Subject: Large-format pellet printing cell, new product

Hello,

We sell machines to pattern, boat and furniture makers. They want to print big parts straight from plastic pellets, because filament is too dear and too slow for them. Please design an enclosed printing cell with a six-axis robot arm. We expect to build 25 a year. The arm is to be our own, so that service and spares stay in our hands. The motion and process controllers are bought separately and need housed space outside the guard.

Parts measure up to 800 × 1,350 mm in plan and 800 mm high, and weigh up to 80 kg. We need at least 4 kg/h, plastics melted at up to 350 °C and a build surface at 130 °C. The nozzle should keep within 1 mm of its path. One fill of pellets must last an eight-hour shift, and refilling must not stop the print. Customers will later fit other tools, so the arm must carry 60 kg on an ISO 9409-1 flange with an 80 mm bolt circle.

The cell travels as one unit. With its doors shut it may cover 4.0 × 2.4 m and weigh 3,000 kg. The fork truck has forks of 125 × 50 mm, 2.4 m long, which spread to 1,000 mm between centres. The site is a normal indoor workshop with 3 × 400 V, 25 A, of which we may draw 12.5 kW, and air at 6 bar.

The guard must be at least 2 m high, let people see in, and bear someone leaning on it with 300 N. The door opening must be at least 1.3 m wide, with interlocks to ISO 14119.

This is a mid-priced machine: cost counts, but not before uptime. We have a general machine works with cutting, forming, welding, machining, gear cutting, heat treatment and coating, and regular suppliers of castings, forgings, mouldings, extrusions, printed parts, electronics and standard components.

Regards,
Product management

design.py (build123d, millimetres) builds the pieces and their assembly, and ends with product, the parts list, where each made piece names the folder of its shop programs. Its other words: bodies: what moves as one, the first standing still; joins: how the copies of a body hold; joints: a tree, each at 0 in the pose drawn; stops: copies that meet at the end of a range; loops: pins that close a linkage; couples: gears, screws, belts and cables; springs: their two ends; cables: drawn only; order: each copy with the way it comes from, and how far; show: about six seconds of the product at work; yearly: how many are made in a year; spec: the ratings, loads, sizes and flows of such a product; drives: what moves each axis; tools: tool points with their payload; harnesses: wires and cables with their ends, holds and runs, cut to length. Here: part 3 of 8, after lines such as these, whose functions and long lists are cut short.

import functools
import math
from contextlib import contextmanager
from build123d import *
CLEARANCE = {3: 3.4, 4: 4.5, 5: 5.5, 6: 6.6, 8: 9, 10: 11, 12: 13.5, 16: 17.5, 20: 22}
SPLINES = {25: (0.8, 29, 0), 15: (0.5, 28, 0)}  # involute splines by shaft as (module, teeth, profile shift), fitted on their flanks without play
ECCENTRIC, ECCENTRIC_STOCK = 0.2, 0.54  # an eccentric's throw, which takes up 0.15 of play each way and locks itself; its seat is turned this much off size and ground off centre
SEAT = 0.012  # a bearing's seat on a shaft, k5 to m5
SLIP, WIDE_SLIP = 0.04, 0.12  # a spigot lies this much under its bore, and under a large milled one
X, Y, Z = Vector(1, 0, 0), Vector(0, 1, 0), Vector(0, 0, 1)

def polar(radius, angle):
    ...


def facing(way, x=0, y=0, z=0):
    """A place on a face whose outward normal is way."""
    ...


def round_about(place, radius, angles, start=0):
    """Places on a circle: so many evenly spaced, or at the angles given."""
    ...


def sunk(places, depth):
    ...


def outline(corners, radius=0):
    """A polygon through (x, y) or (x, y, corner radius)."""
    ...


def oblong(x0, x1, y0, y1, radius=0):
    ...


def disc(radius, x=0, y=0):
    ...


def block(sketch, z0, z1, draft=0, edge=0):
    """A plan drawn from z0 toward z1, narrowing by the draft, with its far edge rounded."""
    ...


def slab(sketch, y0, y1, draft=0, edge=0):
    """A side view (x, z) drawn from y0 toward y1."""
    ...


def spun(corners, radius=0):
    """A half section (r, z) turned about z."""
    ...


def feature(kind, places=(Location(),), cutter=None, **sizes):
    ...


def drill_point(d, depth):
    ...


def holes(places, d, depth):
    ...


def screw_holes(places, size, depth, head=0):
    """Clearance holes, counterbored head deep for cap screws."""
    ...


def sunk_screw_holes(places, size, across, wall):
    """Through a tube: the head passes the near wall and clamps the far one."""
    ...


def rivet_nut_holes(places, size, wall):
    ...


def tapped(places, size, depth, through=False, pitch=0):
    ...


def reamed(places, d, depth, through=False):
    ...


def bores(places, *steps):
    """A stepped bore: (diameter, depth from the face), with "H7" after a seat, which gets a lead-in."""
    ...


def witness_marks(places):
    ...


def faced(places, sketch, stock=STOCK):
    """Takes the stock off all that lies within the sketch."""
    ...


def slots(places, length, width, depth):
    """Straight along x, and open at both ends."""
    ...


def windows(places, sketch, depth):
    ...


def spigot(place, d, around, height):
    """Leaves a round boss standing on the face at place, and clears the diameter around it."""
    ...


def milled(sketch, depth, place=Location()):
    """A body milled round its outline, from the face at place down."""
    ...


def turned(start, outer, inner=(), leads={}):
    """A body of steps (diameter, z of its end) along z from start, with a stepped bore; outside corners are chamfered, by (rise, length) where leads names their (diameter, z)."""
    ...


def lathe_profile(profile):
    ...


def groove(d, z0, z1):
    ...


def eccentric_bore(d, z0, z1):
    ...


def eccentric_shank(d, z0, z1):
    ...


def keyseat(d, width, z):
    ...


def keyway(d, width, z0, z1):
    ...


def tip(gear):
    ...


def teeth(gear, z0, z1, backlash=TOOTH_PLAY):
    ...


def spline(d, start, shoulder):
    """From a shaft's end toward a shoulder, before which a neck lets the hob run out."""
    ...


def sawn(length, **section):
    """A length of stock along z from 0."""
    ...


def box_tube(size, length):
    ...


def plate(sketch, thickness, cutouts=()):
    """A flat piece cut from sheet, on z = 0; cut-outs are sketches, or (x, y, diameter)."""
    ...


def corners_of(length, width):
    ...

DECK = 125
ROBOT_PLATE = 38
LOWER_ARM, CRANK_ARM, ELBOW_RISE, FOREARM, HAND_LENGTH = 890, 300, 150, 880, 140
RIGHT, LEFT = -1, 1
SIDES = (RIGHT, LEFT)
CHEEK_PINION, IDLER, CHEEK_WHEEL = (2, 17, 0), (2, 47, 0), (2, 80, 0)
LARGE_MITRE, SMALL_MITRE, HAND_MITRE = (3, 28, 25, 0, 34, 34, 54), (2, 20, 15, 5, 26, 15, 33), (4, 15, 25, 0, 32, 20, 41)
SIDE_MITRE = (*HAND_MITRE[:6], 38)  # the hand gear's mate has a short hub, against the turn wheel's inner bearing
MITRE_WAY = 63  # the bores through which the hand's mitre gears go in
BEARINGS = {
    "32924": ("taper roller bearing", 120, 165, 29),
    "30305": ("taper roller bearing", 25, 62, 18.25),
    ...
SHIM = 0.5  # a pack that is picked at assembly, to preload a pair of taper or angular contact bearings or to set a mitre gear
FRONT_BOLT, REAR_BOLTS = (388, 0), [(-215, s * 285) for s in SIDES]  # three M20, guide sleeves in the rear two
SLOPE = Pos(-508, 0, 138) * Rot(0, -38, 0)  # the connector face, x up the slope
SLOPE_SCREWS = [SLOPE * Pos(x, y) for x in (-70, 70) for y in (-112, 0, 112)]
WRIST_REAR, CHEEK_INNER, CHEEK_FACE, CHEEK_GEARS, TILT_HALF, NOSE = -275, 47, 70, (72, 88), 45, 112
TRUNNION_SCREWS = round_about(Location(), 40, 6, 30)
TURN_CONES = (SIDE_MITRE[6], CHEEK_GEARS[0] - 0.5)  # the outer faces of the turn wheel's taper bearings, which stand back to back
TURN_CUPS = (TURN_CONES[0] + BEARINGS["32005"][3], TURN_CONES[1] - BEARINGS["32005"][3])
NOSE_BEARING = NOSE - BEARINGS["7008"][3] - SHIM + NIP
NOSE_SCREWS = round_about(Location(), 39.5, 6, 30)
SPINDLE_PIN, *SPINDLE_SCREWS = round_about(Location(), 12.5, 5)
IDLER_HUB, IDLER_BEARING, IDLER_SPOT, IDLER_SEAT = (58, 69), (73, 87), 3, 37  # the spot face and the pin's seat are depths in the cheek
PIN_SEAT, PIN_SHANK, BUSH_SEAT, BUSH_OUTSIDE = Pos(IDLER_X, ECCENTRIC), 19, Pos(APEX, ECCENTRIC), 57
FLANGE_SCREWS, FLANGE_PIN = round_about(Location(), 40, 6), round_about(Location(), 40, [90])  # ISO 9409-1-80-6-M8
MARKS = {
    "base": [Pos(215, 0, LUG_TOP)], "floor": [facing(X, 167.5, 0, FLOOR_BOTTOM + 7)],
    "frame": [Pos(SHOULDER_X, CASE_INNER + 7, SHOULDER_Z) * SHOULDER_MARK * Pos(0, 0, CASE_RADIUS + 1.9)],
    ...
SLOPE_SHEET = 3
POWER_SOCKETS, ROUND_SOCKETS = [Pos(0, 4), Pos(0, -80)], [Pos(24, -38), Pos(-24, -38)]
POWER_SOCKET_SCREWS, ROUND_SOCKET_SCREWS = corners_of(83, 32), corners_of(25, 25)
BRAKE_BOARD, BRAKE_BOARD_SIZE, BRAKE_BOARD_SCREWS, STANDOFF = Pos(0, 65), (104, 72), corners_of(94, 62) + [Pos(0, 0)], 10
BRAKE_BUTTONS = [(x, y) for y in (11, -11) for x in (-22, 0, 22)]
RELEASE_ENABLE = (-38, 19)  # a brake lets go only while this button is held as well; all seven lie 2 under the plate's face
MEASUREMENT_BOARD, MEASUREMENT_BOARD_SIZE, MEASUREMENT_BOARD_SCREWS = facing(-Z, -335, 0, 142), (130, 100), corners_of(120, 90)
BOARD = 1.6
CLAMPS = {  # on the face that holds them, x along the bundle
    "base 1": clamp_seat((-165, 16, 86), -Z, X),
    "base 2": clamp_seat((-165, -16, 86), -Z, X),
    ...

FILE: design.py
def make_idler_pin():
    """Its shank lies off centre, deep in the housing's cross wall. It is turned by its slot until the idler just runs free; the screw through it then clamps it, with the bearing's inner ring and the spacer."""
    start, shoulder, end = CHEEK_FACE - IDLER_SEAT + 1, CHEEK_FACE - IDLER_SPOT + 1, IDLER_BEARING[1] + 2
    with BuildPart() as part:
        turned(start, [(PIN_SHANK - SLIP + ECCENTRIC_STOCK, shoulder), (20 + SEAT, IDLER_BEARING[1]), (28, end)])
        screw_holes([Pos(0, 0, end)], 8, end - start, 9)
        slots([Pos(0, 0, end)], 38, 4, 1)
        eccentric_shank(PIN_SHANK - SLIP, start, shoulder)
    return part.part


def make_eccentric_bush():
    """Round a cross shaft's bearing, which its lip holds against the mitre gear's thrust"""
    _, _, bore, width = BEARINGS["3005"]
    start, end = CHEEK_FACE - width, CHEEK_GEARS[0] - 0.5
    with BuildPart() as part:
        turned(start, [(BUSH_OUTSIDE - SLIP, CHEEK_FACE), (53, end)], [(bore - ECCENTRIC_STOCK, CHEEK_FACE), (41, end)])
        slots([Pos(0, 0, end)], BUSH_OUTSIDE + 10, 6, 1)
        eccentric_bore(bore, start, CHEEK_FACE)
    return part.part


def make_idler_spacer():
    with BuildPart() as part:
        turned(CHEEK_FACE - IDLER_SPOT, [(38, CHEEK_FACE + 0.5), (28, IDLER_BEARING[0])], [(20.1, IDLER_BEARING[0])])
    return part.part


def make_bend_wheel():
    """Axis 5's wheel, in one with the tilt body's right trunnion."""
    with BuildPart() as part:
        z0, z1 = CHEEK_GEARS
        turned(TILT_HALF - 4, [(62 - SLIP, TILT_HALF), (100 + SEAT, CHEEK_FACE), (108, z0), (tip(CHEEK_WHEEL), z1)], [(50, z1)])
        screw_holes(sunk(TRUNNION_SCREWS, -z1), 8, z1 - TILT_HALF, 9)
        teeth(CHEEK_WHEEL, z0, z1)
    return part.part


def make_trunnion():
    """Its collar and the bend wheel's draw the two bearings of axis 5 against their shims."""
    with BuildPart() as part:
        collar = CHEEK_FACE + 1.5
        turned(TILT_HALF - 4, [(MITRE_WAY - SLIP, TILT_HALF), (100 + SEAT, CHEEK_FACE), (108, collar)], [(47, TURN_CUPS[0]), (41, TURN_CUPS[1]), (47, collar)])
        screw_holes(sunk(TRUNNION_SCREWS, -collar), 8, collar - TILT_HALF, collar - CHEEK_FACE + 11)
    return part.part


def make_turn_wheel():
    """Axis 6's wheel, on a shaft through the left trunnion. The shims under its circlip preload its two taper bearings through the mitre gear's hub."""
    _, _, bore, _, _, front, back = SIDE_MITRE
    with BuildPart() as part:
        turned(front - 4, [(20, front), (tip(SPLINES[bore]), back), (bore + SEAT, TURN_CONES[1]), (31, CHEEK_GEARS[0]), (tip(CHEEK_WHEEL), CHEEK_GEARS[1])])
        groove(19, front - SHIM - 1.3, front - SHIM)
        spline(bore, front, back - SHIM)
        holes(sunk(TRUNNION_SCREWS, -CHEEK_GEARS[1]), 18, CHEEK_GEARS[1] - CHEEK_GEARS[0])  # the trunnion's screws go in through these
        teeth(CHEEK_WHEEL, *CHEEK_GEARS)
    return part.part


def make_tilt_body():
    with BuildPart() as part:
        with BuildSketch(mode=Mode.PRIVATE) as side_view:
            Circle(86)
            Rectangle(NOSE, 2 * TILT_HALF, align=(Align.MIN, Align.CENTER))
            fillet(side_view.vertices().filter_by_position(Axis.X, 60, 90), 14)
        milled(side_view.sketch, 2 * TILT_HALF, facing(Y, y=TILT_HALF))
        bores([facing(X, NOSE)], (68, NOSE - NOSE_BEARING, "H7"), (MITRE_WAY, NOSE - 12))
        bores([facing(Y, y=TILT_HALF)], (MITRE_WAY, TILT_HALF - 12, "H7"))
        bores([facing(-Y, y=-TILT_HALF)], (62, 5, "H7"))
        tapped([facing(Y * s, y=s * TILT_HALF) * at for s in SIDES for at in TRUNNION_SCREWS], 8, 13)
        tapped([facing(X, NOSE) * at for at in NOSE_SCREWS], 4, 9)
        witness_marks(MARKS["tilt body"])
    return part.part


def make_spindle():
    _, _, bore, _, _, front, back = HAND_MITRE
    with BuildPart() as part:
        turned(front + SHIM, [(tip(SPLINES[bore]), back), (32, NOSE - 40), (48, NOSE_BEARING), (40 + SEAT, NOSE + 3)])
        spline(bore, front + SHIM, back - SHIM)
        tapped([facing(-Z, z=front + SHIM)], 6, 11)
        end = Rot(0, 0, -180 / HAND_MITRE[1]) * Pos(0, 0, NOSE + 3)
        tapped([end * at for at in SPINDLE_SCREWS], 8, 16)
        reamed([end * SPINDLE_PIN], 8, 10)
    return part.part


def make_nose_cap():
    with BuildPart() as part:
        turned(NOSE, [(90, NOSE + 10)], [(60, NOSE + 2), (65, NOSE + 10)])
        screw_holes(sunk(NOSE_SCREWS, -NOSE - 10), 4, 10, 5)
        witness_marks(MARKS["nose cap"])
    return part.part


def make_tool_flange():
    """ISO 9409-1-80-6-M8: six M8 and an 8 H7 pin hole on an 80 circle, pilot 50 H7."""
    with BuildPart() as part:
        back = NOSE + 11
        turned(NOSE, [(50, back), (100, HAND_LENGTH)], [(40 + SLIP, NOSE + 3), (10, HAND_LENGTH - 14), (40, HAND_LENGTH - 6), (50, HAND_LENGTH)])
        screw_holes(sunk(SPINDLE_SCREWS, 14 - HAND_LENGTH), 8, 11)
        reamed(sunk([SPINDLE_PIN], 14 - HAND_LENGTH), 8, 11, through=True)
        tapped(sunk(FLANGE_SCREWS, -HAND_LENGTH), 8, HAND_LENGTH - back, through=True)
        reamed(sunk(FLANGE_PIN, -HAND_LENGTH), 8, 10)
        witness_marks(MARKS["flange"])
    return part.part


# ---------------------------------------------------------------- connector plate and boards


def spots(places, d):
    return [(at.position.X, at.position.Y, d) for at in places]


def make_connector_plate():
    screwed = [socket * at for socket in POWER_SOCKETS for at in POWER_SOCKET_SCREWS] + [socket * at for socket in ROUND_SOCKETS for at in ROUND_SOCKET_SCREWS]
    cutouts = [at * oblong(-37, 37, -18.5, 18.5, 3) for at in POWER_SOCKETS] + spots(ROUND_SOCKETS, 24) + spots(screwed, 3.4) + spots([BRAKE_BOARD * Pos(*at) for at in (*BRAKE_BUTTONS, RELEASE_ENABLE)], 10)
    with BuildPart() as part:
        plate(oblong(-79, 79, -122, 122, 8), SLOPE_SHEET, cutouts + spots([SLOPE.inverse() * at for at in SLOPE_SCREWS], 5.5))
        holes(sunk([BRAKE_BOARD * at for at in BRAKE_BOARD_SCREWS], -SLOPE_SHEET), 4.2, SLOPE_SHEET)
    return part.part


def bare_board(size, screw_places):
    with BuildPart() as part:
        plate(oblong(-size[0] / 2, size[0] / 2, -size[1] / 2, size[1] / 2), BOARD, spots(screw_places, 3.2))
    return part.part


def make_brake_release_board():
    return bare_board(BRAKE_BOARD_SIZE, BRAKE_BOARD_SCREWS)


def make_measurement_board():
    return bare_board(MEASUREMENT_BOARD_SIZE, MEASUREMENT_BOARD_SCREWS)


# ---------------------------------------------------------------- extruder, from the tool flange

SCREW_X, NOZZLE_TIP = 189, -387
SCREW_AXIS = Pos(SCREW_X, 0, 0)
HEAD_HALF, HEAD_SHEET, HEAD_TOP, HEAD_BOTTOM, BRACKET = 54, 3, 116, -134, 22
FEED_BOTTOM, FEED_TOP, BARRIER, BARREL_END, DRIVE_FACE = -120, -37, 4, -364, 18
FEED_REAR, FEED_CHEEKS = 143, -23
# The throat fan blows 35 m3/h along these air ways (z, depth) in both flanks of the feed block and out of the vents: 100 W leave the block under 50 C
AIR_WAYS, AIR_WAY = [(-52, 24), *((-71 - 9 * k, 29) for k in range(4))], 7
THROAT_FAN, THROAT_FAN_SCREWS, AIR_BOX_WALL = facing(X, 117, 0, -71.5), corners_of(50, 50), 3
FEED_PORT = Pos(239, 0, -52) * Rot(0, 45, 0)
SCREW_D, SCREW_LEAD, SCREW_LAND, SCREW_TIP, SCREW_START = 19.85, 20, 3, -328, 1  # before its chrome
NOZZLE_THREAD, NOZZLE_TAP = (5, 29), 33  # M24, from its seat
METERING, COMPRESSION, FEEDING = (16.6, 3), 6, (12, 4)  # the screw's zones as (root diameter, turns), and the turns between them: 4.5 kg/h at 100 rpm
SCREW_ROOT = [METERING, *((round(METERING[0] + (FEEDING[0] - METERING[0]) * (k + 1) / (COMPRESSION + 1), 1), 1) for k in range(COMPRESSION)), FEEDING]
HEATERS = (-224, -288, -352)
BARREL_NECK, BARREL_PILOT, LANTERN_PILOT = (26, 26), 4, 3  # the thin neck, across and long, lets only 65 W through to the feed block
THRUST_SEAT = FEED_TOP - LANTERN_PILOT - BEARINGS["7202"][3]
BARREL_SCREWS, DRIVE_SCREWS = round_about(Location(), 29, 4, 45), round_about(Location(), 35, 4, 45)
FAN, FAN_HOLES = (177, 19), corners_of(71.5, 71.5)
FAN_SCREWS = [(FAN[0] + at.position.X, FAN[1] + at.position.Y) for at in FAN_HOLES]
THROAT_VENTS = [(188, 210), (180, 210), (180, 210), (170, 208), (160, 193), (160, 176)]  # from x to x, at 45 degrees and 18 under each other
BRACKET_SCREWS, FEED_SCREWS = [(BRACKET / 2, z) for z in (-80, -27, 27, 80)], [(176, -30), (215, -30), (157, -62), (215, -108)]
SPACER_SCREWS, AIR_BOX_SCREWS = [(66, z) for z in (-38, -60, -86, -122)], [(147, -110), (156, -127)]
DUCT_SCREWS, DUCT_NOSE = [(210, -127), (235, -127), (295, 109)], 288
LID_SCREWS = {side: [(46, 100), (54, 110), (128, 100), (278, 110), own] for side, own in ((RIGHT, (264, 110)), (LEFT, (212, 100)))}
THROAT_SCREWS, COVER_TAB = {RIGHT: [(243, 55), (236, 15)], LEFT: [(236, 15)]}, (28, 18)
HEAD_EARTH, HEATER_SCREW, SCREW_MOTOR_SOCKET = Pos(150, -12, FEED_TOP), facing(Y, 27.5, 6, 30), facing(-X, -42, 0, 92)
RESERVOIR_X, DUCT_TOP, HOSE_INLET, HOSE_CUFF = 268, 155, 260, 24
HEAD_MODULE, MODULE_SCREWS = Pos(0, 78), [Pos(x, 0) for x in (-30, 30)]  # on the bracket


def head_places(points, side, y):
    return [facing(Y * side, x, side * y, z) for x, z in points]


def make_wrist_bracket():
    with BuildPart() as part:
        milled(oblong(-HEAD_HALF, HEAD_HALF, -104, 104, 3), BRACKET + 5, Pos(0, 0, BRACKET))
        spigot(facing(-Z), 50 - SLIP, 260, 5)
        screw_holes(sunk(FLANGE_SCREWS, -BRACKET), 8, BRACKET, 10)
        reamed([at * facing(-Z) for at in FLANGE_PIN], 8, 11)
        tapped([facing(X * s, s * HEAD_HALF, z, x) for s in SIDES for x, z in BRACKET_SCREWS], 5, 11)
        tapped([facing(X).inverse() * CLAMPS["head"]], 8, 12)
        tapped(sunk([HEAD_MODULE * at for at in MODULE_SCREWS], -BRACKET), 4, 11)
    return part.part

def side_plate(side):
    with BuildSketch() as vents:
        for radius in (11, 18.5, 26, 33.5):
            gap = math.degrees(3.8 / radius)
            for start in (45, 135, 225, 315):
                SlotArc(Edge.make_circle(radius, Plane((*FAN, 0)), start + gap, start + 90 - gap), 4)
        for k, (x0, x1) in enumerate(THROAT_VENTS):
            with Locations(((x0 + x1) / 2, 158 - 18 * k - (x0 + x1) / 2)):
                SlotOverall((x1 - x0) * math.sqrt(2), 5, rotation=-45)
        for x, z, length, width, angle in ((117, -17, 104, 14, -47), (62, 60, 56, 10, 90), (231, -60, 90, 3, 90)):
            with Locations((x, z)):
                SlotOverall(length, width, rotation=angle)
        if side == LEFT:
            add(outline([(276, 94), (230, 94), (230, 18)], 4))
    with BuildPart() as part:
        notch = [(2, 63), (21, 63), (21, 43), (2, 43)] if side == LEFT else []  # for the umbilical's clamp
        tab = [(SCREW_X + a * COVER_TAB[0] / 2, HEAD_TOP + b * COVER_TAB[1]) for a, b in ((1, 0), (1, 1), (-1, 1), (-1, 0))] if side == RIGHT else []
        edge = outline([(2, HEAD_TOP), *notch, (2, -92), (68, HEAD_BOTTOM), (270, HEAD_BOTTOM), (270, 40), (302, 96), (302, HEAD_TOP), *tab], 3)
        small = FAN_SCREWS + DUCT_SCREWS + AIR_BOX_SCREWS + THROAT_SCREWS[side] + LID_SCREWS[side]
        plate(edge, HEAD_SHEET, [*vents.faces(), *((*at, 5.5) for at in BRACKET_SCREWS + FEED_SCREWS + SPACER_SCREWS), *((*at, 4.5) for at in small)])
    return part.part


def make_right_side_plate():
    return side_plate(RIGHT)


def make_left_side_plate():
    return side_plate(LEFT)


def make_feed_block():
    """Finned on both flanks; the side plates close the air ways between the fins."""
    with BuildPart() as part:
        side_view = [(FEED_REAR, -92), (163, FEED_BOTTOM), (249, FEED_BOTTOM), (249, -62), (222, -35, 11), (222, FEED_CHEEKS), (FEED_REAR, FEED_CHEEKS)]
        milled(outline(side_view), 2 * HEAD_HALF, facing(-Y, y=-HEAD_HALF))
        for z, depth in AIR_WAYS:
            slots([at for s in SIDES for at in head_places([(196, z)], s, HEAD_HALF)], 122, AIR_WAY, depth)
        top = SCREW_AXIS * Pos(0, 0, FEED_TOP)
        faced([top], oblong(-68, 56, -33, 33), FEED_CHEEKS - FEED_TOP)
        bores([top], (35, FEED_TOP - THRUST_SEAT, "H7"), (30, FEED_TOP - THRUST_SEAT + 1))
        bores([SCREW_AXIS * facing(-Z, z=FEED_BOTTOM)], (BARREL_NECK[0], BARREL_PILOT + 0.3, "H7"))
        holes([top], 20.2, FEED_TOP - FEED_BOTTOM)
        feature("hole", [FEED_PORT], spun([(0, 0), (11, 0), *drill_point(22, 66)]), d=22, depth=66, drilled=66, through=False)
        tapped([top * at for at in DRIVE_SCREWS], 5, 9)
        tapped([SCREW_AXIS * facing(-Z, z=FEED_BOTTOM) * at for at in BARREL_SCREWS], 6, 13)
        tapped([at for s in SIDES for at in head_places(FEED_SCREWS, s, HEAD_HALF)], 5, 11)
        tapped([HEAD_EARTH], 5, 13)
    return part.part


def make_air_box():
    """Leads the throat fan's air into the feed block's air ways"""
    rear, wall = THROAT_FAN.position.X, AIR_BOX_WALL
    with BuildPart() as part:
        add(slab(outline([(rear, FEED_TOP - 1), (FEED_REAR, FEED_TOP - 1), (FEED_REAR, -92), (153, -106), (rear, -106)]), -HEAD_HALF, HEAD_HALF))
        add([slab(outline([(136, -105), (152, -105), (163, -121), (163, HEAD_BOTTOM), (150, HEAD_BOTTOM)]), s * (HEAD_HALF - 12), s * HEAD_HALF) for s in SIDES])
        add(slab(oblong(rear + wall, 160, wall - 106, FEED_TOP - 1 - wall), wall - HEAD_HALF, HEAD_HALF - wall), mode=Mode.SUBTRACT)
        holes(sunk([THROAT_FAN], -wall), 57, wall)
        screw_holes(sunk([THROAT_FAN * at for at in THROAT_FAN_SCREWS], -wall), 4, wall)
        holes([at for s in SIDES for at in head_places(AIR_BOX_SCREWS, s, HEAD_HALF)], 3.3, 12)
    return part.part


def make_plate_spacer():
    with BuildPart() as part:
        sawn(2 * HEAD_HALF, type="round", d=10)
        tapped([facing(-Z), Pos(0, 0, 2 * HEAD_HALF)], 5, 11)
    return part.part


def make_drive_lantern():
    """Its spigot centres the drive in the thrust bearing's bore."""
    with BuildPart() as part:
        height = DRIVE_FACE - FEED_TOP
        milled(oblong(-31, 31, -31, 31, 4), height + LANTERN_PILOT - 0.2, Pos(0, 0, DRIVE_FACE))
        spigot(facing(-Z, z=FEED_TOP), 35 - SLIP, 100, LANTERN_PILOT - 0.2)
        bores([Pos(0, 0, DRIVE_FACE)], (50, 4, "H7"), (30, height + LANTERN_PILOT))
        screw_holes(sunk(DRIVE_SCREWS, -DRIVE_FACE), 5, height)
    return part.part


def make_coupling():
    with BuildPart() as part:
        turned(FEED_TOP - LANTERN_PILOT, [(22, FEED_TOP + 2), (28, DRIVE_FACE - 6)], [(15 + SLIP, DRIVE_FACE - 6)])
        keyway(15, 5, FEED_TOP - LANTERN_PILOT, DRIVE_FACE - 6)
    return part.part


def make_extruder_screw():
    """The root thickens by 0.3 a side at each turn of the compression zone, since the lathe's thread passes cannot taper."""
    with BuildPart() as part:
        turned(SCREW_TIP, [(SCREW_D, THRUST_SEAT), (15 + SEAT, -13)])
        keyseat(15, 5, -24)
        helix = Wire([Edge.make_helix(SCREW_LEAD, SCREW_LEAD, SCREW_D / 2)])
        for k, root in enumerate(d for d, turns in SCREW_ROOT for _ in range(turns)):
            section = Plane.XZ * oblong(root / 2, SCREW_D / 2 + 1, SCREW_LAND - SCREW_LEAD, 0)
            add(Pos(0, 0, SCREW_TIP + k * SCREW_LEAD - SCREW_START) * Solid.sweep(section.face(), helix, is_frenet=True), mode=Mode.SUBTRACT, clean=False)
    return part.part


def make_thermal_barrier():
    """A stainless ring, which neither creeps under the barrel's screws nor conducts well."""
    with BuildPart() as part:
        turned(FEED_BOTTOM - BARRIER, [(72, FEED_BOTTOM)], [(46, FEED_BOTTOM)])
        screw_holes(sunk(BARREL_SCREWS, -FEED_BOTTOM), 6, BARRIER)
    return part.part


def shroud_screws(radius):
    return [facing(X * s, s * radius, 0, FEED_BOTTOM - BARRIER - 5) for s in SIDES]


def make_barrel():
    with BuildPart() as part:
        top = FEED_BOTTOM - BARRIER
        (neck, length), mouth = BARREL_NECK, FEED_BOTTOM + BARREL_PILOT
        turned(BARREL_END, [(36, top - 10), (76, top), (neck - SLIP / 2, mouth)])
        groove(neck, top - 12 - length, top - 12)
        reamed([Pos(0, 0, mouth)], 20, mouth - BARREL_END, through=True)
        feature("tap", [facing(-Z, z=BARREL_END)], spun([(0, 0), (12, 0), (12, -NOZZLE_TAP), (10.5, -NOZZLE_TAP), *drill_point(21, 38.5)]), d=24, pitch=3, core=21, depth=NOZZLE_TAP, drilled=38.5, through=False)
        screw_holes(sunk(BARREL_SCREWS, -top), 6, 10)
        tapped(shroud_screws(38), 4, 8)
    return part.part


def make_nozzle():
    with BuildPart() as part:
        mouth, (start, end) = NOZZLE_TIP - BARREL_END, NOZZLE_THREAD
        lathe_profile([(1.5, mouth), (3.5, mouth), (15, -12), (15, 0), (12, 0), (12, end - 1.5), (10.5, end), (7, end), (7, -6), (1.5, -6 - 5.5 / math.tan(math.radians(59)))])
        groove(20, 0, start)
        feature("thread", d=24, z0=start, z1=end)
        faced([facing(X * s, s * 27 / 2, 0, -7) for s in SIDES], oblong(-22, 22, -22, 22), 1.5)  # for a 27 spanner
    return part.part


def make_barrel_shroud():
    with BuildPart() as part:
        sawn(FEED_BOTTOM - 1 - SHROUD_END, type="box", w=80, h=80, wall=2, r=8)
        screw_holes([Pos(0, 0, -SHROUD_END) * at for at in shroud_screws(40)], 4, 2)
        holes([at for s in SIDES for at in head_places([(0, 20), (0, 58)], s, 40)], 4, 2)
    return part.part


def make_feed_duct():
    with BuildPart() as part:
        front, nose = [(270, HEAD_BOTTOM), (270, 40), (302, 96)], [(302, HEAD_TOP), (310, 125), (304, 138), (304, DUCT_TOP)]
        half = HEAD_HALF + HEAD_SHEET
        add(slab(outline([(226, -39), (257, -70), (258, -70), (258, HEAD_BOTTOM), *front, *nose, (237, DUCT_TOP), (237, 96), (226, 30)]), -30, 30))
        add(slab(outline([(258, HEAD_BOTTOM), *front, (302, HEAD_TOP), (286, HEAD_TOP), (286, 98), (258, 44)]), -HEAD_HALF, HEAD_HALF))
        add(slab(outline([(DUCT_NOSE, HEAD_TOP), *nose, (DUCT_NOSE, DUCT_TOP)]), -60, 60) & facing(X) * block(oblong(-half, half, 0, DUCT_TOP, 12), DUCT_NOSE, 320))
        add([slab(disc(6, *at), s * 29, s * HEAD_HALF) for s in SIDES for at in THROAT_SCREWS[s]])
        add([slab(oblong(203, 260, HEAD_BOTTOM, FEED_BOTTOM - 0.5), s * (HEAD_HALF - 12), s * HEAD_HALF) for s in SIDES])
        add(slab(outline([(229, -46), (245, -62), (264, -38), (264, 44), (281, 98), (281, DUCT_TOP), (255, DUCT_TOP), (250, 98), (232, 28), (232, -40)]), -12, 12), mode=Mode.SUBTRACT)
        bores([Pos(RESERVOIR_X, 0, DUCT_TOP)], (50.4, 18))
        holes(shroud_screws(270)[1:], 12, 12)  # the shroud's front screw goes in here
        holes([at for s in SIDES for at in head_places(DUCT_SCREWS + THROAT_SCREWS[s], s, HEAD_HALF)], 3.3, 13)
        bores([facing(X, 304, 0, DUCT_TOP - 9)], (9, 304 - RESERVOIR_X - 30), (4.5, 12))
    return part.part


def make_reservoir():
    with BuildPart() as part:
        add(spun([(0, DUCT_TOP - 18), (25, DUCT_TOP - 18), (25, DUCT_TOP + 1), (34, DUCT_TOP + 1), (30, 168), (39, 186, 10), (39, 197), (40, 197), (40, 202), (26, 202), (36, 258, 60), (37, 290, 6), (0, 290)]))
        add(facing(-X, 0, 0, HOSE_INLET) * spun([(0, 20), (15, 20), (15, 44), (10, 46), (10, 62), (0, 62)]))
        add(slab(oblong(-11, 11, 218, 274, 3), 20, 38))
        add(spun([(0, DUCT_TOP - 18), (13, DUCT_TOP - 18), (13, 160), (23, 204), (33, 259), (33.5, 286), (0, 286)]), mode=Mode.SUBTRACT)
        holes([facing(-X, -62, 0, HOSE_INLET)], 16, 45)
        holes([at for k in range(1, 6) for at in round_about(Pos(0, 0, 290), 5.8 * k, 6 * k)], 2, 5)  # the conveying air leaves here
        holes([facing(X, 25, 0, DUCT_TOP - 9)], 3.3, 10)
    return part.part


def make_head_cover():
    with BuildPart() as part:
        half = HEAD_HALF + HEAD_SHEET
        add(block(oblong(28, 302, -half, half, 13), HEAD_TOP, DUCT_TOP, edge=12))
        add(block(oblong(31, 299, -HEAD_HALF, HEAD_HALF, 10), HEAD_TOP, DUCT_TOP - 3, edge=9), mode=Mode.SUBTRACT)
        add([block(plan, HEAD_TOP, DUCT_TOP) for plan in (oblong(236, 310, -30.5, 30.5), oblong(DUCT_NOSE - 0.5, 310, -half, half))], mode=Mode.SUBTRACT)
        add(SCREW_AXIS * block(oblong(-COVER_TAB[0] / 2 - 3.5, COVER_TAB[0] / 2 + 3.5, -half, 0), HEAD_TOP, HEAD_TOP + COVER_TAB[1] + 1), mode=Mode.SUBTRACT)
        add(block(oblong(240, 262, 28, 43, 4), HEAD_TOP, DUCT_TOP), mode=Mode.SUBTRACT)  # for the sensor's lead
        add([slab(oblong(x - 8, x + 7, z - 6, HEAD_TOP + 15), s * (HEAD_HALF - 12), s * HEAD_HALF) for s in SIDES for x, z in LID_SCREWS[s]])
        holes([at for s in SIDES for at in head_places(LID_SCREWS[s], s, HEAD_HALF)], 3.3, 12)
    return part.part


# ---------------------------------------------------------------- skid, deck and bed, from the floor under axis 1

SHROUD_END = -367
SKID_REAR, SKID_FRONT, SKID_HALF = -1386, 2000, 978
DECK_SHEET, TREAD_PITCH, TREAD = 3, 61, (45, 11, 1.5)
RUNNER, CROSS_MEMBER = (180, 100, 10), (100, 100, 5)  # the walls that are tapped M10 are 10 thick
SKID_MIDDLE = DECK - DECK_SHEET - RUNNER[1] / 2
OUTER_RUNNER, INNER_RUNNER = SKID_HALF - RUNNER[0] / 2, 438
CROSS_MEMBERS = (SKID_REAR + 50, -640, -215, 388, 1169, SKID_FRONT - 50)
# Stringers lie under the deck's seam in the bays that the robot plate doesn't span, and both halves are screwed to them
STRINGERS = {bay: (CROSS_MEMBERS[bay] + CROSS_MEMBER[0] / 2, CROSS_MEMBERS[bay + 1] - CROSS_MEMBER[0] / 2) for bay in (0, 3, 4)}
SEAM_SCREWS = {bay: [((x0 + x1) / 2 + x, s * 27) for x in (-231, 231) for s in SIDES] for bay, (x0, x1) in STRINGERS.items()}
FEET, FOOT_PLATE, JACK_Y = (-1020, 1620), 20, SKID_HALF + 42
JACK_SHIFT, FOOT_ANCHOR = 45, 35
PLATE_OUTLINE = [(-555, -445), (350, -445, 150), (465, -290, 300), (465, 290, 300), (350, 445, 150), (-555, 445)]
PLATE_ANCHORS = [(x, s * 400) for s in SIDES for x in (-490, -230, 30, 290)]
BED_X, BED_SIZE, BED_PLATE, BED_BAR, BED_GAP = 1160, (914, 1524), 12.5, (40, 80), 3
BED_MIDDLE = DECK + BED_GAP + BED_BAR[1] / 2
BED_FLANGES, BED_SCREWS, BED_TIES, FLANGE_SCREW, BED_RECESS = (-268, 268), (-380, 0, 380), (-31, 31), 58, 8.5
BED_ANCHORS = [(BED_X + x, s * (BED_SIZE[1] / 2 + FLANGE_SCREW)) for s in SIDES for x in BED_FLANGES]
FLANGE_SLOTS, FLANGE_TRAVEL = (15, 65), (12, 26)  # along a levelling flange; the slots' lowest and highest place for a screw
BED_JACKS, JACK_LENGTH, KEY_HOLE = (-335, 335), 25, 7  # set screws in the end bars, reached by a key through the plate, raise each corner by 1.5 a turn; the flanges then clamp it

# Guard, heights from the deck
POST, POST_HEIGHT, PANEL_SCREWS = (60, 40, 3), 2200, (450, 1750)
UPRIGHT, RAIL, PANE = (20, 30, 2), (20, 20, 1.5), 3
PANEL_BOTTOM, PANEL_HEIGHT = 147, 2050
PANEL_RAILS = (10, PANEL_HEIGHT / 2, PANEL_HEIGHT - 10)
PANE_SCREWS, RAIL_SCREW_PITCH, PANE_TONGUES = [quarter * PANEL_HEIGHT / 4 + 226 * k for quarter in (1, 3) for k in range(-2, 3)], 310, 4
SHORT_BAY, LONG_BAY, REAR_BAY, LEAF = 1000, 1494, 754, 724
PANEL_GAP = 3  # beside each welded panel; packs of washers, 0 to 6 thick, fill what is left of it at the screws
SHORT_PANEL, LONG_PANEL, REAR_PANEL = (bay - 2 * PANEL_GAP for bay in (SHORT_BAY, LONG_BAY, REAR_BAY))
GUARD_REAR, GUARD_SIDE, REAR_POST, DOOR_POST = -684, 954, 150, 770
GUARD_MIDDLE = GUARD_REAR + POST[0] + SHORT_BAY
GUARD_FRONT = GUARD_MIDDLE + POST[0] + LONG_BAY
REAR_WALL, FRONT_WALL = GUARD_REAR - 10, GUARD_FRONT + 10
MESH_PANELS = {"Rear mesh": 2 * (REAR_POST - PANEL_GAP) - POST[0], "Front mesh": GUARD_SIDE - DOOR_POST - (POST[0] + POST[1]) / 2 - 2 * PANEL_GAP}
MESH_PITCH, MESH_STRAND, MESH_SHEET, MESH_EDGE = (30, 12), 2.5, 1.5, 3  # flattened expanded metal; its cut edges, which lie on the frame, are drawn closed
HOSE_PORT, HOSE_RING = (0, 960), (40, 66)  # a ring on the rear mesh holds the hose's grommet
HINGES, HINGE_OUT, HINGE_SCREWS, DOOR_OPEN = (400, 1100, 1800), 7, (-22, 22), {RIGHT: 19, LEFT: 21}
HINGE_Y = DOOR_POST - POST[0] / 2 - 5
STRIKE_SCREWS, LOCK_SCREWS, HEADER_Z = (985, 1085), (1195, 1245), 2160
BOLT_Z, BOLT_TIP, BOLT_HEAD, BOLT_THROW = 1143, 24, 166, 62
KEEPER_SCREWS, ESCAPE = [(5, 1112), (35, 1112)], (135, 1065)  # the keeper's screws on the strike plate, and the escape release on the lock
DROP_ROD, DROP_THROW = (18, 10), 165  # a drop bolt on the left door's inside holds that door to the skid
DROP_HOLE = (FRONT_WALL + POST[1] / 2 - UPRIGHT[1] - PANE - DROP_ROD[1], HINGE_Y + 5 - LEAF + DROP_ROD[0], 16)
LOCK_DEPTH, LOCK_TOP, LOCK_SLOPE, LOCK_BROW = 72, 1166, 30, 34  # the lock's top slopes down from its brow, and carries the stop button
STOP_BUTTON, LOCK_SOCKET = Pos(105, -LOCK_BROW, LOCK_TOP) * Rot(LOCK_SLOPE, 0, 0) * Pos(0, -18), facing(X, 218, -30, 1068)
# Each post foot: its place at the post's face, and the way it points
POST_FEET = [foot for s in SIDES for foot in ((GUARD_REAR + 30, s * GUARD_SIDE, 0), (GUARD_MIDDLE, s * (GUARD_SIDE - 20), -90 * s), (GUARD_FRONT - 30, s * GUARD_SIDE, 180),
                                              (REAR_WALL + 20, s * REAR_POST, 0), (FRONT_WALL, s * (DOOR_POST + 30), 90 * s))]
POST_FOOT_SCREWS, POST_SOLE = (25, 55), 8  # a thick sole in each foot leads its two screws' pull into the side walls

# Cabinets and hopper
CABINET_Y, CABINET_WIDTH, CABINET_FRONT, CABINET_BACK, DUCT_BACK, CABINET_SHEET = 568, 724, -1326, -938, -755, 1.5
CABINETS = {"lower": ((203, 805), (234, 781)), "upper": ((848, 1703), (882, 1675))}  # heights of the body and of the cooling duct behind it
CABINET_ANCHORS = [(x, y) for x in (CABINET_FRONT + 30, CABINET_FRONT + 200) for y in (INNER_RUNNER, OUTER_RUNNER)]  # reached through the floor
CONVEYOR = Pos(-1049, CABINET_Y - CABINET_WIDTH / 2, 1055)
CONVEYOR_SCREWS = [(x, z) for x in (-70, 70) for z in (-100, 100)]
CONVEYOR_WIDTH, CONVEYOR_HEIGHT, CONVEYOR_DEPTH, CONVEYOR_PILLARS, CONVEYOR_SWITCH = 192, 250, 95, (-75, 75), (-65, -90)
CONVEYOR_BACK, CONVEYOR_LID = facing(-Y, z=-CONVEYOR_HEIGHT / 2), facing(Y, 0, -CONVEYOR_DEPTH, CONVEYOR_HEIGHT / 2 + 2)
# The jet pump lies across the box. Air from the valve fills the chamber round the jet tube's tip and leaves by a ring gap of 0.15: at 4 bar, 450 l/min draw the pellets through the 14 bore
VENTURI, SPIGOT_END, VENTURI_START, CHAMBER, JET_BORE, JET_SEAT, JET_TIP, JET_END, MIXING_BORE = facing(X, 0, -45, 50), 126, 15, (38, 62), 14, 19, 16.7, 66, 17
VENTURI_WALL = CONVEYOR_WIDTH / 2 - CABINET_SHEET
VENTURI_SCREWS, VALVE_PORT = round_about(Pos(0, 0, VENTURI_WALL), 23, 2, 90), facing(-Y, 0, -18, 45)
REGULATOR = facing(-Z, 45, -45, -CONVEYOR_HEIGHT / 2)
CABINET_FLANGE, LATCH_X, CABINET_HINGE_OUT, CABINET_OPENS = 20, 318, 7, 120
HOOD_Y, HOOD_WIDTH, HOOD_HEIGHT, HOOD_DEPTH, HOOD_RISE = 166, 330, 121, 80, 37
CABINET_HINGES = {"lower": (260, 100), "upper": (300, 150)}  # the hinges from a cabinet's foot and top
SIDE_STRIP, STRIP_SCREWS = (372, 24, 5), [Pos(x, 0) for x in (-165, 0, 165)]
SIDE_STRIPS = [facing(Y * s, (CABINET_FRONT + CABINET_BACK) / 2, CABINET_Y + s * CABINET_WIDTH / 2, z + rise) for s in SIDES for z, rise in zip(CABINETS["upper"][0], (16, -16))]
DUCT_COVER, DUCT_COVER_SIZE = facing(X, DUCT_BACK, CABINET_Y, sum(CABINETS["upper"][1]) / 2), (710, 776)
DUCT_COVER_SCREWS = [Pos(s * 340, 230 * (k - 1.5)) for s in SIDES for k in range(4)]
HOPPER, HOPPER_SIDE, HOPPER_SEAT, HOPPER_TOP, HOPPER_NECK, HOPPER_WALL = Pos(-1082, -692), 454, 432, 700, 757, 4
STAND, STAND_HALF, LEG_CAP = (35, 35, 2), 217, 4
HOPPER_FLOOR, HOPPER_BAND, HOPPER_FLUTE = 200, 478, 46
LID_HALF, LID_PANEL, LID_SKIRT, LID_RIDGE, LID_WALL = 166, 141, 29, 11, 3  # its sunk panel lies on the hopper's neck
WAND = Pos(0, 0, HOPPER_FLOOR + HOPPER_WALL + 12) * Rot(0, 0, 45) * Rot(0, 15, 0) * Rot(0, 0, 45)  # from the funnel's lowest point to the lid's corner
WAND_TUBE, WAND_LENGTH, WAND_RADIUS, WAND_BEND, WAND_TAIL = (20, 1.5), 570, 40, 100, 40
WAND_END = WAND * Pos(WAND_RADIUS, 0, WAND_LENGTH) * Rot(0, WAND_BEND, 0) * Pos(-WAND_RADIUS, 0, WAND_TAIL)
WAND_PORT = Pos(Plane.XY.offset(HOPPER_NECK + LID_WALL / 2).intersect(Axis(WAND)) + Z * LID_WALL / 2)
HOPPER_ANCHORS = [(HOPPER.position.X, HOPPER.position.Y + s * STAND_HALF) for s in SIDES]

# The left runner is the duct for the bed's and the lock's cables
BED_LEAD, BED_EARTH = (BED_X - 200, 680), facing(-Z, -110, 711, -BED_PLATE)
TERMINALS = facing(-X, CABINET_BACK - CABINET_SHEET, 860, 380)
TERMINAL_SCREWS = [Pos(x, 0) for x in (-56, 56)]
SWITCHGEAR, CABINET_EARTH = TERMINALS * Pos(-170, 0), Pos(-1200, 780, CABINETS["lower"][0][0] + CABINET_SHEET)
BREAKER, RELAY = (-20, 36, 85, 70), (24, 22.5, 90, 100)  # on the rail: place, width, height and depth
BOND_ENTRY, SKID_EARTH = Pos(-1200, 860), Pos(-1200, 952, DECK)
# On the cabinets' back walls
MAINS_ENTRY, ISOLATOR_RAIL, SUPPLY_TERMINALS = (facing(-X, CABINET_BACK - CABINET_SHEET, y, z) for y, z in ((520, 330), (520, 520), (690, 640)))
ISOLATOR = (0, 72, 85, 70)
EARTH_BAR, EARTH_PITCH, WELD_NUT = facing(-X, CABINET_BACK - CABINET_SHEET, 850, 620), 12, 5
CONTROL_TERMINALS = {which: facing(-X, CABINET_BACK - CABINET_SHEET, 330, body[0] + 300) for which, (body, _) in CABINETS.items()}
CABINET_FANS = {which: facing(-X, CABINET_BACK - CABINET_SHEET, 330, body[1] - 125) for which, (body, _) in CABINETS.items()}
AIR_INLETS = {which: facing(-X, CABINET_BACK - CABINET_SHEET, 330, body[0] + 110) for which, (body, _) in CABINETS.items()}
CABINET_FAN_SCREWS = corners_of(105, 105)
# Through the floor and between the cabinets: the air line and the controllers' own cables, of which those to the robot's sockets leave by the plinth's slots
CABLE_WAYS = [Pos(-1200, y) for y in (260, 320)]
CONVEYOR_LEAD, CONVEYOR_AIR = (0, 0), (45, -142)  # in the upper cabinet's side, behind the conveyor and its regulator
GLANDS = {
    "bed": facing(-Y, BED_LEAD[0], OUTER_RUNNER - RUNNER[0] / 2, SKID_MIDDLE - 15),
    "door": Pos(FRONT_WALL + 36, 850, DECK - DECK_SHEET),
    "bed riser": Pos(CABINET_BACK - 22, 844, DECK - DECK_SHEET),
    "door riser": Pos(CABINET_BACK - 22, 884, DECK - DECK_SHEET),
}
RISERS = [GLANDS["bed riser"], GLANDS["door riser"]]

POST_ANCHORS = [(x + polar(out, a)[0], y + polar(out, a)[1]) for x, y, a in POST_FEET for out in POST_FOOT_SCREWS]
DECK_ANCHORS = PLATE_ANCHORS + BED_ANCHORS + POST_ANCHORS + CABINET_ANCHORS + HOPPER_ANCHORS
DECK_HOLES = [(x, y, 12) for x, y in DECK_ANCHORS] + spots([GLANDS["door"], *RISERS], 26) + spots([SKID_EARTH], 5.5) + [(*BED_LEAD, 30), DROP_HOLE]
DECK_HOLES += [(*at, 7.5) for bay in SEAM_SCREWS.values() for at in bay]


def runner(y):
    with BuildPart() as part:
        box_tube(RUNNER, SKID_FRONT - SKID_REAR)
        tapped([facing(Y, v - y, RUNNER[1] / 2, u - SKID_REAR) for u, v in DECK_ANCHORS if abs(v - y) < RUNNER[0] / 2], 10, RUNNER[2], through=True)
        if y == OUTER_RUNNER:
            tapped([facing(X, SKID_REAR, y, SKID_MIDDLE).inverse() * at for at in GLANDS.values()], 16, RUNNER[2], through=True, pitch=1.5)
            tapped(sunk([facing(X, SKID_REAR, y, SKID_MIDDLE).inverse() * SKID_EARTH], DECK_SHEET), 5, RUNNER[2], through=True)
    return part.part


def make_right_runner():
    return runner(-OUTER_RUNNER)


def make_left_runner():
    return runner(OUTER_RUNNER)


def make_right_fork_tube():
    return runner(-INNER_RUNNER)


def make_left_fork_tube():
    return runner(INNER_RUNNER)


def plain_tube(size, length):
    with BuildPart() as part:
        box_tube(size, length)
    return part.part


def make_short_cross_member():
    return plain_tube(CROSS_MEMBER, OUTER_RUNNER - INNER_RUNNER - RUNNER[0])


def make_long_cross_member():
    return plain_tube(CROSS_MEMBER, 2 * INNER_RUNNER - RUNNER[0])


def make_guard_cross_member():
    with BuildPart() as part:
        half = INNER_RUNNER - RUNNER[0] / 2
        box_tube((*CROSS_MEMBER[:2], RUNNER[2]), 2 * half)
        tapped([facing(-Y, x - CROSS_MEMBERS[1], -50, y + half) for x, y in POST_ANCHORS if abs(y) < half], 10, RUNNER[2], through=True)
    return part.part


def make_door_cross_member():
    with BuildPart() as part:
        half, (x, y, d) = INNER_RUNNER - RUNNER[0] / 2, DROP_HOLE
        box_tube(CROSS_MEMBER, 2 * half)
        holes([facing(-Y, x - CROSS_MEMBERS[-1], -50, y + half)], d, CROSS_MEMBER[2])
    return part.part


def stringer(bay):
    start, stop = STRINGERS[bay]
    with BuildPart() as part:
        box_tube(CROSS_MEMBER, stop - start)
        tapped([facing(Y, y, CROSS_MEMBER[1] / 2, x - start) for x, y in SEAM_SCREWS[bay]], 6, CROSS_MEMBER[2], through=True)
    return part.part


def make_rear_stringer():
    return stringer(0)


def make_front_stringer():
    return stringer(3)


def make_skid_foot():
    with BuildPart() as part:
        plate(oblong(-76, 76, -125, 32, 16), FOOT_PLATE, [(FOOT_ANCHOR, 0, CLEARANCE[20])])
        tapped([Pos(-JACK_SHIFT, 0, FOOT_PLATE)], 20, FOOT_PLATE, through=True)
    return part.part


def treads(side):
    """The rolled bars on one half of the deck as (x, y, angle); they are ground off under what stands on it."""
    hopper = HOPPER.position
    lands = [(-555, 465, -445, 445), (BED_X - 430, BED_X + 430, -735, 735), (CABINET_FRONT, DUCT_BACK, CABINET_Y - CABINET_WIDTH / 2, CABINET_Y + CABINET_WIDTH / 2)]
    lands += [(hopper.X - 234, hopper.X + 234, y - 20, y + 20) for _, y in HOPPER_ANCHORS] + [(hopper.X + s * STAND_HALF - 20, hopper.X + s * STAND_HALF + 20, hopper.Y - 234, hopper.Y + 234) for s in SIDES]
    lands += [(x - 40, x + 40, y - FLANGE_SCREW, y + FLANGE_SCREW) for x, y in BED_ANCHORS] + [(x - 16, x + 16, y - 16, y + 16) for x, y, _ in DECK_HOLES]
    for x, y, angle in POST_FEET:
        corners = [(Pos(x, y) * Rot(0, 0, angle) * Pos(u, v)).position for u, v in ((-60, -30), (75, 30))]
        lands.append((*sorted(c.X for c in corners), *sorted(c.Y for c in corners)))
    step = TREAD_PITCH / 2
    columns, rows = (int((span - 40) // step) + 1 for span in (SKID_FRONT - SKID_REAR, SKID_HALF))
    grid = [(SKID_REAR + 20 + i * step, side * (20 + j * step), 45 + 90 * ((j + (side > 0)) % 2)) for i in range(columns) for j in range(rows) if (i + j + (side > 0)) % 2]
    return [(x, y, angle) for x, y, angle in grid if not any(x0 - 17 < x < x1 + 17 and y0 - 17 < y < y1 + 17 for x0, x1, y0, y1 in lands)]


def deck(side):
    """Rolled tread plate, bought sheared to size; its holes are drilled through from the skid's."""
    length, width, height = TREAD
    with BuildSketch() as lens:
        with BuildLine():
            for s in SIDES:
                ThreePointArc((s * length / 2, 0), (0, s * width / 2), (-s * length / 2, 0))
        make_face()
    bar = block(lens.sketch, DECK_SHEET, DECK_SHEET + height)
    with BuildPart() as part:
        plate(oblong(SKID_REAR, SKID_FRONT, *sorted((0, side * SKID_HALF))), DECK_SHEET, [hole for hole in DECK_HOLES if hole[1] * side > 0])
        add([Location((x, y, 0), angle) * bar for x, y, angle in treads(side)], clean=False)
    return part.part


def make_right_deck():
    return deck(RIGHT)


def make_left_deck():
    return deck(LEFT)


def make_robot_plate():
    with BuildPart() as part:
        plate(outline(PLATE_OUTLINE, 20), ROBOT_PLATE)
        screw_holes([Pos(*at, ROBOT_PLATE) for at in PLATE_ANCHORS], 10, ROBOT_PLATE, 12)
        tapped([Pos(*at, ROBOT_PLATE) for at in (FRONT_BOLT, *REAR_BOLTS)], 20, ROBOT_PLATE, through=True)
        bores([Pos(*at, ROBOT_PLATE) for at in REAR_BOLTS], (35, 8, "H7"))
    return part.part


def make_guide_sleeve():
    with BuildPart() as part:
        turned(-8, [(35 - SLIP, 15)], [(22, 15)])
    return part.part


def bed_profile(length):
    w, h = BED_BAR[0] / 2, BED_BAR[1] / 2
    side = [(w - 2, -h), (w, 2 - h), *(p for z in (-16, 16) for p in ((w, z - 4), (w - 9, z - 4), (w - 9, z + 4), (w, z + 4))), (w, h - 2), (w - 2, h)]
    void = [(7, -22), (7, -8), (16, -8), (16, 8), (7, 8), (7, 22)]
    sawn(length, type="polygon", outline=side + [(-x, -z) for x, z in side], holes=[void + [(-x, -z) for x, z in void]])


def make_bed_end_bar():
    with BuildPart() as part:
        middle = BED_SIZE[0] / 2
        bed_profile(BED_SIZE[0])
        screw_holes([facing(X, 20, y, middle + s * (middle - 20)) for s in SIDES for y in BED_TIES], 8, BED_BAR[0])
        tapped([facing(Y, 0, 40, middle + x) for x in BED_SCREWS], 6, 12)
        tapped([facing(X, 20, -29, middle + x + step) for x in BED_FLANGES for step in (-25, 25)], 8, 14)
        tapped([facing(-Y, 0, -40, middle + x) for x in BED_JACKS], 10, 18, through=True)
        holes([facing(Y, 0, 40, middle + x) for x in BED_JACKS], KEY_HOLE, 18)
    return part.part


def make_bed_side_bar():
    with BuildPart() as part:
        length = BED_SIZE[1] - 2 * BED_BAR[0]
        bed_profile(length)
        tapped([at for y in BED_TIES for at in (Pos(0, y, length), facing(-Z, 0, y))], 8, 18)
    return part.part


def make_levelling_flange():
    with BuildPart() as part:
        sawn(80, type="angle", w=70, h=40, wall=5)
        with BuildSketch(mode=Mode.PRIVATE) as slot:
            SlotCenterToCenter(FLANGE_TRAVEL[1] - FLANGE_TRAVEL[0], CLEARANCE[8])
        windows([facing(-X, 0, sum(FLANGE_TRAVEL) / 2, z) for z in FLANGE_SLOTS], slot.sketch, 5)
        holes([facing(Y, FLANGE_SCREW, 5, 40)], 13, 5)  # the warm frame grows by 1.2 each way
    return part.part


BED_PLATE_SCREWS = [Pos(x, s * (BED_SIZE[1] - BED_BAR[0]) / 2) for s in SIDES for x in BED_SCREWS]


def make_bed_plate():
    with BuildPart() as part:
        milled(oblong(-BED_SIZE[0] / 2, BED_SIZE[0] / 2, -BED_SIZE[1] / 2, BED_SIZE[1] / 2, 4), BED_PLATE)
        bores(BED_PLATE_SCREWS, (16, BED_RECESS))
        holes(BED_PLATE_SCREWS, 8.5, BED_PLATE)  # at 130 C the plate grows by 0.7 each way against its frame
        tapped([BED_EARTH], 4, 8.5)
        holes([Pos(x, s * (BED_SIZE[1] - BED_BAR[0]) / 2) for s in SIDES for x in BED_JACKS], KEY_HOLE, BED_PLATE)
    return part.part


# ---------------------------------------------------------------- guard


POST_FACES = {"Line post": [(X, 0), (-X, 0)], "Corner post": [(X, 0), (Y, -10)], "Door post": [(-X, 0)]}


def panel_seats(piece):
    return [facing(way, way.X * POST[0] / 2, way.Y * POST[1] / 2, z) * Pos(shift, 0) for way, shift in POST_FACES[piece] for z in PANEL_SCREWS]


def post(piece):
    """A post with holes for the panels' rivet nuts; it is the same either way up."""
    box_tube(POST, POST_HEIGHT)
    rivet_nut_holes(panel_seats(piece), 6, POST[2])


def make_line_post():
    with BuildPart() as part:
        post("Line post")
    return part.part


def make_corner_post():
    with BuildPart() as part:
        post("Corner post")
    return part.part


def make_door_post():
    with BuildPart() as part:
        post("Door post")
        rivet_nut_holes([facing(-Y, 17, -20, z + step) for z in HINGES for step in HINGE_SCREWS], 5, POST[2])
        rivet_nut_holes([facing(Y, 0, 20, z) for z in (HEADER_Z, POST_HEIGHT - HEADER_Z)], 6, POST[2])
    return part.part


def make_post_foot():
    """A stub of the post's tube, mitred so that its screws are reached from above."""
    with BuildPart() as part:
        box_tube(POST, 72)
        feature("mitre", cutter=slab(outline([(-31, 73), (31, 11), (31, 73)]), -30, 30), at=42, angle=-45)
        holes([facing(-X, -30, 0, z) for z in POST_FOOT_SCREWS], 14, POST[2])  # the post shifts by 2 each way under its sole
    return part.part


def make_post_sole():
    with BuildPart() as part:
        plate(oblong(2, 70, -15.5, 15.5, 2), POST_SOLE, [(x, 0, CLEARANCE[10]) for x in POST_FOOT_SCREWS])
    return part.part


def make_door_header():
    with BuildPart() as part:
        box_tube((20, 40, 2), 2 * DOOR_POST + POST[0])
        sunk_screw_holes([facing(-X, -10, 0, z) for z in (30, 30 + 2 * DOOR_POST)], 6, 20, 2)
    return part.part


def upright():
    box_tube(UPRIGHT, PANEL_HEIGHT)
    holes([facing(Y, 0, 15, z) for z in PANE_SCREWS], 3.8, UPRIGHT[2])


def fixing_holes(inward):
    for s, d in ((inward, 17), (-inward, 9)):  # a flanged head passes the inner wall and clamps the outer one, with 1.5 of float
        holes([facing(X * s, 10 * s, 0, z - PANEL_BOTTOM) for z in PANEL_SCREWS], d, UPRIGHT[2])


def panel_upright(inward):
    with BuildPart() as part:
        upright()
        fixing_holes(inward)
    return part.part


def make_panel_upright():
    return panel_upright(1)


def make_far_panel_upright():
    return panel_upright(-1)


def stile(heights):
    with BuildPart() as part:
        upright()
        rivet_nut_holes([facing(-Y, 0, -15, z - PANEL_BOTTOM) for z in heights], 5, UPRIGHT[2])
    return part.part


def make_hinge_stile():
    return stile([z + step for z in HINGES for step in HINGE_SCREWS])


def make_lock_stile():
    return stile(STRIKE_SCREWS + LOCK_SCREWS)


def rail_screws(width):
    bays = 2 * PANE_TONGUES + 1 if width == LONG_PANEL else math.ceil(width / RAIL_SCREW_PITCH)
    return [width * k / bays for k in range(1, bays)]


def pane_screws(width):
    return [Pos(x, z) for x in (10, width - 10) for z in PANE_SCREWS] + [Pos(x, z) for x in rail_screws(width) for z in PANEL_RAILS]


def pane(width, ports=(), top_edge=None):
    """Screwed through to both uprights and to every rail that it lies on; the holes let it grow with the heat."""
    sheet = outline([(width - 1, 1), (1, 1), *(top_edge or [(1, PANEL_HEIGHT - 1), (width - 1, PANEL_HEIGHT - 1)])])
    with BuildPart() as part:
        milled(sheet, PANE)
        holes([at for at in pane_screws(width) if sheet.face().is_inside(at.position)], 7.5, PANE)
        holes(ports, 16, PANE)
    return part.part


def panel_rail(width):
    with BuildPart() as part:
        box_tube(RAIL, width - 2 * UPRIGHT[0])
        holes([facing(X, RAIL[0] / 2, 0, x - UPRIGHT[0]) for x in rail_screws(width)], 3.8, RAIL[2])
    return part.part


def make_short_rail():
    return panel_rail(SHORT_PANEL)


def make_short_pane():
    return pane(SHORT_PANEL)


def make_long_rail():
    return panel_rail(LONG_PANEL)

def make_long_pane():
    """Two to a frame. Their tongues mesh behind the middle rail, so that every other screw goes through each; one sheet is too wide for the router"""
    screws, levels = rail_screws(LONG_PANEL), (PANEL_RAILS[1] + RAIL[0] / 2 - 1, PANEL_RAILS[1] - RAIL[0] / 2)
    flanks = [((a + b) / 2 + step, levels[(k + (step > 0)) % 2], 12) for k, (a, b) in enumerate(zip(screws, screws[1:])) for step in (-10, 10)]
    return pane(LONG_PANEL, top_edge=[(1, levels[0]), *flanks, (LONG_PANEL - 1, levels[1])])


def make_rear_rail():
    return panel_rail(REAR_PANEL)


def make_rear_pane():
    return pane(REAR_PANEL)


def make_door_rail():
    return panel_rail(LEAF)


def make_door_pane():
    return pane(LEAF)


def make_lock_pane():
    return pane(LEAF, [Pos(LEAF - 10 - ESCAPE[0], ESCAPE[1] - PANEL_BOTTOM)])


def make_mesh_upright():
    with BuildPart() as part:
        box_tube(UPRIGHT, PANEL_HEIGHT)
        fixing_holes(1)
    return part.part


def make_rear_mesh_rail():
    return plain_tube(RAIL, MESH_PANELS["Rear mesh"] - 2 * UPRIGHT[0])


def make_front_mesh_rail():
    return plain_tube(RAIL, MESH_PANELS["Front mesh"] - 2 * UPRIGHT[0])


def expanded_metal(width, ports=()):
    """Whole meshes about the middle of a frame of that width."""
    across, up = MESH_PITCH
    columns, rows = int((width - 2 * MESH_EDGE) // across), int((PANEL_HEIGHT - RAIL[0]) // up)
    share = 1 - MESH_STRAND * math.hypot(across, up) / (across * up)
    diamond = [(share * across / 2, 0), (0, share * up / 2), (-share * across / 2, 0), (0, -share * up / 2)]
    half_x, half_y = columns * across / 2, rows * up / 2
    middles = [(i * across / 2, j * up / 2) for i in range(-columns, columns + 1) for j in range(1 - rows, rows) if (i + j) % 2]
    openings = [Wire.make_polygon([(x + u, y + v) for u, v in diamond if abs(x + u) <= half_x]) for x, y in middles]
    with BuildPart() as part:
        extrude(Face(oblong(-half_x - MESH_EDGE, half_x + MESH_EDGE, -half_y - MESH_EDGE, half_y + MESH_EDGE).wire(), openings), MESH_SHEET, dir=Z, clean=False)
        for at in ports:
            add(at * block(disc(sum(HOSE_RING) / 4), 0, MESH_SHEET), mode=Mode.SUBTRACT, clean=False)
    return part.part


MESH_PORT = Pos(HOSE_PORT[0], HOSE_PORT[1] - PANEL_BOTTOM - PANEL_HEIGHT / 2)
